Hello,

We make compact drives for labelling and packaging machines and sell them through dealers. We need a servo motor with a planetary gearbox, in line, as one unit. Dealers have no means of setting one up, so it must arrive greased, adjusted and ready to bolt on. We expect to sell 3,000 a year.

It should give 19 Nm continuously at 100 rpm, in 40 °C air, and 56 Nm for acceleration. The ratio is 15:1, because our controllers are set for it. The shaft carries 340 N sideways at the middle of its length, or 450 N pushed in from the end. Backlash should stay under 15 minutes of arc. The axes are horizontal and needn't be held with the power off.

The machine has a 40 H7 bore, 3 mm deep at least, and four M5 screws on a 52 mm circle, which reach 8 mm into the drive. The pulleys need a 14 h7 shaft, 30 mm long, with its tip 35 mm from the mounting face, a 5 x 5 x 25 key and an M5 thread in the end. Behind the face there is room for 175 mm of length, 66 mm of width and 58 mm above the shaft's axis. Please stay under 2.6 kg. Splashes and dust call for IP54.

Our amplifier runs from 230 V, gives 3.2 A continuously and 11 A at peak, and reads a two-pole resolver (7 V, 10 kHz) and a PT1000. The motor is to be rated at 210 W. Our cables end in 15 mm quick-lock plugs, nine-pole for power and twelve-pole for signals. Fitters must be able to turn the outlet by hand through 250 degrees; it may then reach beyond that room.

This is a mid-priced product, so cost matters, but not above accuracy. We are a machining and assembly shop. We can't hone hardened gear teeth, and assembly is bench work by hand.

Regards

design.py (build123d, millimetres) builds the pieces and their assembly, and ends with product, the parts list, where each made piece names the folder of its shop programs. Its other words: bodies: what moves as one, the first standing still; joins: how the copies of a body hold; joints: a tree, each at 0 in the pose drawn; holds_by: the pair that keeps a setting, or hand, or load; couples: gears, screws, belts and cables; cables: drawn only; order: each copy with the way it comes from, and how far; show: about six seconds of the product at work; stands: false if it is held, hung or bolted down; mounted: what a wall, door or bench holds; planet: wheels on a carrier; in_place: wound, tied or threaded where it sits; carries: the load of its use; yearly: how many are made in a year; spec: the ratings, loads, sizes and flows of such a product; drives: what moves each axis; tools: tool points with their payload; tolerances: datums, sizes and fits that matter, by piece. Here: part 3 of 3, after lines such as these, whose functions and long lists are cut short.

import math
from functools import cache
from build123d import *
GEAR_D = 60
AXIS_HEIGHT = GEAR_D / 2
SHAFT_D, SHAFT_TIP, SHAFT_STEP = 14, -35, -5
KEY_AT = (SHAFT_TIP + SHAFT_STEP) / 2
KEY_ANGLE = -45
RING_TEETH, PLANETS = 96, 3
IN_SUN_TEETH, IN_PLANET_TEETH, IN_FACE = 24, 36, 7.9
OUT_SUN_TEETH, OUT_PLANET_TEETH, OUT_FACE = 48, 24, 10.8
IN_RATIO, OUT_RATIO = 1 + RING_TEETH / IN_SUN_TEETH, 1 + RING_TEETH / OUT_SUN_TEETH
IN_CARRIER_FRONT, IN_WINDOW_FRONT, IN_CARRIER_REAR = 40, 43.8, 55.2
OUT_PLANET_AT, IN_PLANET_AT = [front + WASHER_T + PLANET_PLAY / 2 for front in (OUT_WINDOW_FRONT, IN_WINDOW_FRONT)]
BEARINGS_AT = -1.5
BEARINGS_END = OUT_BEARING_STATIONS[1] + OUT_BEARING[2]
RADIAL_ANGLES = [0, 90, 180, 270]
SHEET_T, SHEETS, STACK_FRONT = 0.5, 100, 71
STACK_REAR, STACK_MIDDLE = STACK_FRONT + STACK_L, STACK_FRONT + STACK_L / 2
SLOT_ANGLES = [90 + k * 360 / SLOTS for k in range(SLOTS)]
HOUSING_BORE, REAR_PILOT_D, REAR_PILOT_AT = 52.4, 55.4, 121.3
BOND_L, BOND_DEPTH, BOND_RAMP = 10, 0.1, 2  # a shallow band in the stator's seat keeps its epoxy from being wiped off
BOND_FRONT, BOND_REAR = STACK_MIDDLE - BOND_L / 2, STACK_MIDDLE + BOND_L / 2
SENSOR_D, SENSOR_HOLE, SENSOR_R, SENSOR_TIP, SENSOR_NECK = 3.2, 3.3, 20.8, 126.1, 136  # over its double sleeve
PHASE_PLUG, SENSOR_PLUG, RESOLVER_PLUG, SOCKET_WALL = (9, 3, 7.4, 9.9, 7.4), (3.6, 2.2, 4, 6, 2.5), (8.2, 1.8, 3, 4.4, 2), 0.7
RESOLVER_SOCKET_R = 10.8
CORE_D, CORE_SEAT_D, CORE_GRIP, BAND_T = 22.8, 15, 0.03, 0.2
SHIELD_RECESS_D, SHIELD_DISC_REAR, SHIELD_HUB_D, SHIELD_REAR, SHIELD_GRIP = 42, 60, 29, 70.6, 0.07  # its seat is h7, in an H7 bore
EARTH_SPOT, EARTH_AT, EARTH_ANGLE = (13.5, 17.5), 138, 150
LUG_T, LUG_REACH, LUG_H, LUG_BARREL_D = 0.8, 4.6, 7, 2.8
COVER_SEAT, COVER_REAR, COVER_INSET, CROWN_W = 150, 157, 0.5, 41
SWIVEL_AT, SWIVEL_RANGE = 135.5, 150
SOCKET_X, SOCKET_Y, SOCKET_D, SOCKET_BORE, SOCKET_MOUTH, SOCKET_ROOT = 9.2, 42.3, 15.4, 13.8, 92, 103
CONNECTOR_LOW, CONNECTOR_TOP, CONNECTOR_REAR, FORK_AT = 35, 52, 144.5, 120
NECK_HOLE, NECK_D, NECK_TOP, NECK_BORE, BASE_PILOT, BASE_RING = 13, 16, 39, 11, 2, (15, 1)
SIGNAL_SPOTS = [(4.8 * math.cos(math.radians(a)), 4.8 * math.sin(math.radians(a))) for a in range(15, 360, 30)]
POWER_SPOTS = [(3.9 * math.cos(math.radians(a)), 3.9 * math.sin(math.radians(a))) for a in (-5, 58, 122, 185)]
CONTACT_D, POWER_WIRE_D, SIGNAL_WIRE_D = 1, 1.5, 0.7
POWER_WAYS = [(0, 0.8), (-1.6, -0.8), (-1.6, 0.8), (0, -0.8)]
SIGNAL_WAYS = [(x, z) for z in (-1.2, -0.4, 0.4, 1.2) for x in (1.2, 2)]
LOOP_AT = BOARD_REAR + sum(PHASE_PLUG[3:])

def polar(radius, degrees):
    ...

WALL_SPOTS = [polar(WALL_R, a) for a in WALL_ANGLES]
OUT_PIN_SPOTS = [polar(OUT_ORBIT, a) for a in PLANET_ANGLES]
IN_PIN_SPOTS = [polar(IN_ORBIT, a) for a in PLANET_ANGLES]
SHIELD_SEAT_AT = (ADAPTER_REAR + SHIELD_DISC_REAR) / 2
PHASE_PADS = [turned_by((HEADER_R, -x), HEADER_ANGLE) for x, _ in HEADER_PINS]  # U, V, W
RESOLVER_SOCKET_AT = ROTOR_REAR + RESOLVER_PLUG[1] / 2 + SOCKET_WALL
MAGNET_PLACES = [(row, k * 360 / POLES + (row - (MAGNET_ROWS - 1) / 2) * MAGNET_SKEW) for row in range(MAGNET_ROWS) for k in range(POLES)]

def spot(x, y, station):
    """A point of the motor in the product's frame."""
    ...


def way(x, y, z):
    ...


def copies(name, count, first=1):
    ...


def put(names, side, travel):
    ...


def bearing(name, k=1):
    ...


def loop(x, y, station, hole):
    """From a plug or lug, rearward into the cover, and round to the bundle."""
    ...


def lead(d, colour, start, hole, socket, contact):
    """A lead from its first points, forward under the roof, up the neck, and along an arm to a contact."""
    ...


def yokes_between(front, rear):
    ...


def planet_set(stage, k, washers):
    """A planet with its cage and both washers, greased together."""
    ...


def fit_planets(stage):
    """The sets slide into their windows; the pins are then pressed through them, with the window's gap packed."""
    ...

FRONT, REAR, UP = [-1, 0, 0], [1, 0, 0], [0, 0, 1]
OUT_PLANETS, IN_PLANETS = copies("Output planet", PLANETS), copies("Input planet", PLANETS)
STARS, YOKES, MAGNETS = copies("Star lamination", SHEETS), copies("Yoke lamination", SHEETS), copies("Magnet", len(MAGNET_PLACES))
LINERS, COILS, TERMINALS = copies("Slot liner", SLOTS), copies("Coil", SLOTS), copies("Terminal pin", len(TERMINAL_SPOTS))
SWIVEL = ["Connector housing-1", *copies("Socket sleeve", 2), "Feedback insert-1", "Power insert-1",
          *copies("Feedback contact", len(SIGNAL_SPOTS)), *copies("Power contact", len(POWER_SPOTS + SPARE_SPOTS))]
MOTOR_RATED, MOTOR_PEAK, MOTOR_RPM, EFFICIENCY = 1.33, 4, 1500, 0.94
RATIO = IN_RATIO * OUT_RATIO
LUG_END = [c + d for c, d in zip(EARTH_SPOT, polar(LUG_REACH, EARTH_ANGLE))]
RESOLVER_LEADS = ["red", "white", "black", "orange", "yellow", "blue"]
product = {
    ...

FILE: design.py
    "bodies": {
        "housing": ["Motor housing-1"],
        "output": ["Output shaft-1", "Key-1", "Shaft tape-1", "Shim-1", "Output shaft ring-1", *copies("Output bearing inner ring", 2),
                   *copies("Output pin", PLANETS), *copies("Planet washer", 2 * PLANETS)],
        **{f"output planet {k}": [f"Output planet-{k}", f"Output needle cage-{k}"] for k in range(1, PLANETS + 1)},
        "input carrier": ["Input carrier-1", "Output sun-1", *copies("Thrust button", 2), *copies("Input pin", PLANETS), *copies("Planet washer", 2 * PLANETS, 2 * PLANETS + 1)],
        **{f"input planet {k}": [f"Input planet-{k}", f"Input needle cage-{k}"] for k in range(1, PLANETS + 1)},
        "rotor": ["Rotor shaft-1", "Rotor core-1", *MAGNETS, "Rotor band-1", "Input sun-1", "Rotor shaft ring-1",
                  "Front bearing inner ring-1", "Rear bearing inner ring-1", "Resolver rotor-1"],
        "connector": SWIVEL,
    },
    "joins": [
        # Liquid sealant closes the metal joints from flange to rear housing, and the gearbox holds 10 g of synthetic grease for 150 C; neither is drawn
        *[[dowel, "Output flange-1", "press"] for dowel in copies("Dowel", 2)], *[[dowel, "Ring housing-1", "press"] for dowel in copies("Dowel", 2, 3)],
        *[[ring, "Output flange-1", "press"] for ring in copies("Output bearing outer ring", 2)],
        *[[ring, "Output shaft-1", "press"] for ring in copies("Output bearing inner ring", 2)],
        ["Output shaft ring-1", "Output shaft-1", "snap"],
        ["Key-1", "Output shaft-1", "press"], ["Shaft tape-1", "Output shaft-1", "glue"],
        *[[pin, "Output shaft-1", "press"] for pin in copies("Output pin", PLANETS)],
        *[[pin, "Input carrier-1", "press"] for pin in copies("Input pin", PLANETS)],
        *[[button, "Output sun-1", "press"] for button in copies("Thrust button", 2)],
        ["Output sun-1", "Input carrier-1", "press"], ["Input sun-1", "Rotor shaft-1", "press"],
        ["Rotor core-1", "Rotor shaft-1", "press"], ["Resolver rotor-1", "Rotor shaft-1", "press"],
        ["Front bearing inner ring-1", "Rotor shaft-1", "press"], ["Rear bearing inner ring-1", "Rotor shaft-1", "press"],
        ["Front shield-1", "Motor housing-1", "press"], ["Front bearing outer ring-1", "Front shield-1", "press"], ["Shaft seal-1", "Front shield-1", "press"],
        ["Rotor shaft ring-1", "Rotor shaft-1", "snap"], ["Rotor bore ring-1", "Front shield-1", "snap"],
        *[[magnet, "Rotor core-1", "glue"] for magnet in MAGNETS], *[["Rotor band-1", magnet, "glue"] for magnet in MAGNETS],
        *[[a, b, "glue"] for stack in (STARS, YOKES) for a, b in zip(stack, stack[1:])],  # bonding varnish
        # The yoke is shrunk in on a heat-curing epoxy for 180 C, which is cured at 130 C, while the housing is wider than it gets in use
        *[[yoke, "Motor housing-1", "press"] for yoke in yokes_between(STACK_FRONT, BOND_FRONT - BOND_RAMP) + yokes_between(BOND_REAR + BOND_RAMP, STACK_REAR)],
        *[[yoke, "Motor housing-1", "glue"] for yoke in yokes_between(BOND_FRONT, BOND_REAR)], ["Dowel-5", "Motor housing-1", "press"],
        *[[coil, cap, "tie"] for coil in COILS for cap in ("End insulator-1", "Terminal insulator-1")],
        ["End insulator-1", STARS[0], "glue"], ["Terminal insulator-1", STARS[-1], "glue"],
        *[[pin, "Terminal insulator-1", "press"] for pin in TERMINALS],
        *[[pin, other, "solder"] for k, pin in enumerate(TERMINALS) for other in (COILS[k // 2], "Connection board-1")],
        ["Phase header-1", "Connection board-1", "solder"],
        # The resin also fills what is left of the slots and sockets; it is drawn at the ends only
        *[[liner, coil, "glue"] for liner, coil in zip(LINERS, COILS)], *[[star, yoke, "glue"] for star, yoke in zip(STARS, YOKES)],
        *[["Front potting-1", other, "glue"] for other in (YOKES[0], "End insulator-1")],
        *[["Rear potting-1", other, "glue"] for other in (YOKES[-1], "Terminal insulator-1", "Connection board-1", "Temperature sensor-1")],
        ["Phase plug-1", "Phase header-1", "press"], ["Sensor plug-1", "Temperature sensor-1", "press"], ["Resolver plug-1", "Resolver stator-1", "press"],
        ["Resolver clamp-1", "Resolver stator-1", "clamp"], ["Label-1", "Motor housing-1", "glue"], ["Warning label-1", "Motor housing-1", "glue"],
    ],
    "joints": [
        {"name": "output", "type": "hinge", "on": "housing", "moves": "output", "at": spot(0, 0, (BEARINGS_AT + BEARINGS_END) / 2), "axis": REAR},
        *[{"name": f"output planet {k}", "type": "hinge", "on": "output", "moves": f"output planet {k}", "at": spot(*s, OUT_PLANET_AT + OUT_FACE / 2), "axis": REAR} for k, s in enumerate(OUT_PIN_SPOTS, 1)],
        {"name": "input carrier", "type": "hinge", "on": "housing", "moves": "input carrier", "at": spot(0, 0, IN_CARRIER_FRONT), "axis": REAR},
        *[{"name": f"input planet {k}", "type": "hinge", "on": "input carrier", "moves": f"input planet {k}", "at": spot(*s, IN_PLANET_AT + IN_FACE / 2), "axis": REAR} for k, s in enumerate(IN_PIN_SPOTS, 1)],
        {"name": "rotor", "type": "hinge", "on": "housing", "moves": "rotor", "at": spot(0, 0, STACK_MIDDLE), "axis": REAR},
        {"name": "swivel", "type": "hinge", "on": "housing", "moves": "connector", "at": spot(0, NECK_TOP, SWIVEL_AT), "axis": UP,
         "range": [-SWIVEL_RANGE, SWIVEL_RANGE], "holds_by": ["Connector housing-1", "Connector base-1"]},  # its friction seal and stops are inside the bought unit
    ],
    "couples": [
        *[{"follows": f"output planet {k}", "drive": "output", "ratio": -RING_TEETH / OUT_PLANET_TEETH, "between": [name, "Ring housing-1"], "planet": True} for k, name in enumerate(OUT_PLANETS, 1)],
        {"follows": "input carrier", "drive": "output", "ratio": OUT_RATIO, "between": ["Output sun-1", "Output planet-1"], "planet": True},
        *[{"follows": f"input planet {k}", "drive": "input carrier", "ratio": -RING_TEETH / IN_PLANET_TEETH, "between": [name, "Adapter ring-1"], "planet": True} for k, name in enumerate(IN_PLANETS, 1)],
        {"follows": "rotor", "drive": "input carrier", "ratio": IN_RATIO, "between": ["Input sun-1", "Input planet-1"], "planet": True},
    ],
    # 154 turns on each tooth give 0.42 Nm/A with warm magnets: 1.33 Nm at 3.2 A, for 37 W of copper loss when cold, and over 4 Nm at 11 A.
    "drives": [{"joint": "output", "by": ["Coil-1", "Magnet-1"], "rated": round(MOTOR_RATED * RATIO * EFFICIENCY, 1), "peak": round(MOTOR_PEAK * RATIO * EFFICIENCY),
                "speed": 6 * MOTOR_RPM / RATIO, "brake": False}],
    "tools": [{"on": "Output shaft-1", "at": spot(0, 0, KEY_AT), "payload_kg": 34.7}],  # 340 N across the shaft
    # Supply: three phases from the servo amplifier (80 to 320 V bus, 3.2 A rated, 11 A peak), through the orange socket and three
    #   0.75 mm2 leads to the header of the connection board, which joins four coils a phase in star. Earth goes from that socket to its own screw.
    # Resolver: 7 V, 10 kHz, 50 mA from the amplifier's feedback input; three pairs (excitation, sine, cosine) from the green socket.
    # Winding sensor: 1 mA from the same input; one pair from the green socket. All leads have PTFE insulation for 600 V.
    # There is no brake, so its contacts are free. Safe torque off is the amplifier's.
    "cables": [
        *[lead(POWER_WIRE_D, colour, loop(*pad, LOOP_AT, hole), hole, -SOCKET_X, POWER_SPOTS[k])
          for pad, hole, colour, k in zip(PHASE_PADS, POWER_WAYS, ("brown", "black", "grey"), (1, 3, 2))],
        lead(POWER_WIRE_D, "#9ac422", loop(*LUG_END, EARTH_AT + LUG_H, POWER_WAYS[3]), POWER_WAYS[3], -SOCKET_X, POWER_SPOTS[0]),
        *[lead(SIGNAL_WIRE_D, colour, [((RESOLVER_PLUG[0] * (k / 6 - 5 / 12), RESOLVER_SOCKET_R + sum(RESOLVER_PLUG[3:]), RESOLVER_SOCKET_AT), (0, 1, 0))], SIGNAL_WAYS[k], SOCKET_X, SIGNAL_SPOTS[k])
          for k, colour in enumerate(RESOLVER_LEADS)],
        *[lead(SIGNAL_WIRE_D, colour, loop(side * SENSOR_PLUG[0] / 6, SENSOR_R, SENSOR_NECK + sum(SENSOR_PLUG[3:]), SIGNAL_WAYS[k]), SIGNAL_WAYS[k], SOCKET_X, SIGNAL_SPOTS[k])
          for side, colour, k in ((-1, "green", 6), (1, "violet", 7))],
    ],
    "order": [
        {"put": ["Motor housing-1"]}, put("Dowel-5", REAR, 15),
        {"group": "yoke", "steps": [{"put": YOKES[:1]}, *[put(sheet, REAR, 5) for sheet in YOKES[1:]]]},
        {"group": "stator", "steps": [
            {"put": STARS[:1]}, *[put(sheet, REAR, 5) for sheet in STARS[1:]],
            *[put(liner, way(*polar(1, a), 0), 9) for liner, a in zip(LINERS, SLOT_ANGLES)],
            put("End insulator-1", FRONT, 4), put("Terminal insulator-1", REAR, 4), put(TERMINALS, REAR, 5),
            *[{"put": [coil], "in_place": "wound"} for coil in COILS], put("@yoke", FRONT, 57),
            put("Connection board-1", REAR, 10), put("Phase header-1", REAR, 5), put("Temperature sensor-1", REAR, 10),
            *[{"put": [resin], "in_place": "poured"} for resin in ("Front potting-1", "Rear potting-1")]]},
        put("@stator", REAR, 61),
        {"group": "rotor", "steps": [
            {"put": ["Rotor shaft-1"]}, put("Rotor core-1", REAR, 85),
            *[put(magnet, way(*polar(1, a), 0), 10) for magnet, (_, a) in zip(MAGNETS, MAGNET_PLACES)],
            {"put": ["Rotor band-1"], "in_place": "wound"}, put(bearing("Rear"), REAR, 35)]},
        {"group": "front end", "steps": [
            {"put": ["Front shield-1"]}, put(bearing("Front"), REAR, 15), put("Rotor bore ring-1", REAR, 10), put("@rotor", REAR, 25),
            put("Rotor shaft ring-1", FRONT, 12), put("Shaft seal-1", FRONT, 12), put("Input sun-1", FRONT, 20)]},
        put("@front end", FRONT, 97),
        {"group": "rear end", "steps": [{"put": ["Rear housing-1"]}, put("Wave spring-1", FRONT, 15)]},
        put("@rear end", REAR, 35),
        put("Adapter ring-1", FRONT, 20), put(copies("Tie screw", 4), FRONT, 95),
        put(["Resolver stator-1", "Resolver rotor-1"], REAR, 20), put("Resolver clamp-1", REAR, 12), put(copies("Clamp screw", 2), REAR, 15),
        # The connector comes as one unit with its leads, plugs and lug, which drop through the roof; it is swivelled to uncover each screw, and listed in steps
        put("Base O-ring-1", UP, 5), put("Connector base-1", UP, 10), put(copies("Base screw", 4), UP, 12), put(SWIVEL, UP, 10),
        put("Earth lug-1", REAR, 15), put("Earth washer-1", REAR, 15), put("Earth screw-1", REAR, 20),
        put("Phase plug-1", REAR, 15), put("Sensor plug-1", REAR, 15), put("Resolver plug-1", UP, 5),
        put("Cover gasket-1", REAR, 12), put("Rear cover-1", REAR, 10), put(copies("Cover screw", 4), REAR, 20),
        # With the motor nose up, the input stage drops onto its sun and the gearbox onto both; all planets are captive
        *[planet_set(stage, k, washers) for stage, washers in (("Output", 0), ("Input", 2 * PLANETS)) for k in range(1, PLANETS + 1)],
        {"group": "input stage", "steps": [
            {"put": ["Input carrier-1"]}, put("Output sun-1", FRONT, 8), put("Thrust button-1", FRONT, 8), put("Thrust button-2", REAR, 18), *fit_planets("Input")]},
        put("@input stage", FRONT, 20),
        {"group": "output stage", "steps": [{"put": ["Output shaft-1"]}, *fit_planets("Output"), put(bearing("Output", 2), FRONT, 58)]},
        {"group": "gearbox", "steps": [
            {"put": ["Output flange-1"]}, put("@output stage", REAR, 60), put(bearing("Output", 1), FRONT, 46), put("Shim-1", FRONT, 40), put("Output shaft ring-1", FRONT, 40),
            put(copies("Dowel", 2), REAR, 15), put("Ring housing-1", REAR, 30), put(copies("Flange screw", len(WALL_SPOTS)), REAR, 45), put(copies("Dowel", 2, 3), REAR, 18)]},
        put("@gearbox", FRONT, 30),
        *[put(f"Gearbox screw-{k}", way(*polar(1, a), 0), 10) for k, a in enumerate(RADIAL_ANGLES, 1)],
        put("Key-1", way(*polar(1, KEY_ANGLE), 0), 8), {"put": ["Shaft tape-1"], "in_place": "wound"}, put("Label-1", [0, -1, 0], 5),
        put("Warning label-1", [0, 1, 0], 5),
    ],
    "show": [{"move": {"swivel": 90}, "seconds": 1}, {"move": {"swivel": 0}, "seconds": 0.8},
             {"move": {"output": 360}, "seconds": 2.2}, {"move": {"output": 270}, "seconds": 0.7}, {"move": {"output": 0}, "seconds": 1.5}],
    "carries": [{"on": ["Output shaft-1"], "newtons": 340}],
    "stands": False,
    "mounted": ["Output flange-1"],
    "tolerances": {
        "Rotor core": {"features": [{"at": [0, 0, STACK_MIDDLE], "d": CORE_SEAT_D, "size": "H6"}]},  # its fit alone carries the motor's torque
        # The shield's fit alone holds the rotor against the wave spring
        "Front shield": {"features": [{"at": [0, 0, SHIELD_SEAT_AT], "d": HOUSING_BORE + SHIELD_GRIP, "size": "h7"}]},
        "Motor housing": {"features": [{"at": [0, 0, SHIELD_SEAT_AT], "d": HOUSING_BORE, "size": "H7"}]},
    },
    "spec": {"grams": 2300, "size": [COVER_REAR - SHAFT_TIP, GEAR_D, AXIS_HEIGHT + CONNECTOR_TOP], "volts": 230, "watts": 210, "ip": 54,
             "mates": [["Output flange-1", "PCD 52"], ["Output shaft-1", "M5"]],
             "loads": [{"joint": "output", "newton_metres": 19}, {"on": "Output shaft-1", "newtons": 450, "way": REAR, "at": spot(0, 0, SHAFT_TIP)}]},
}
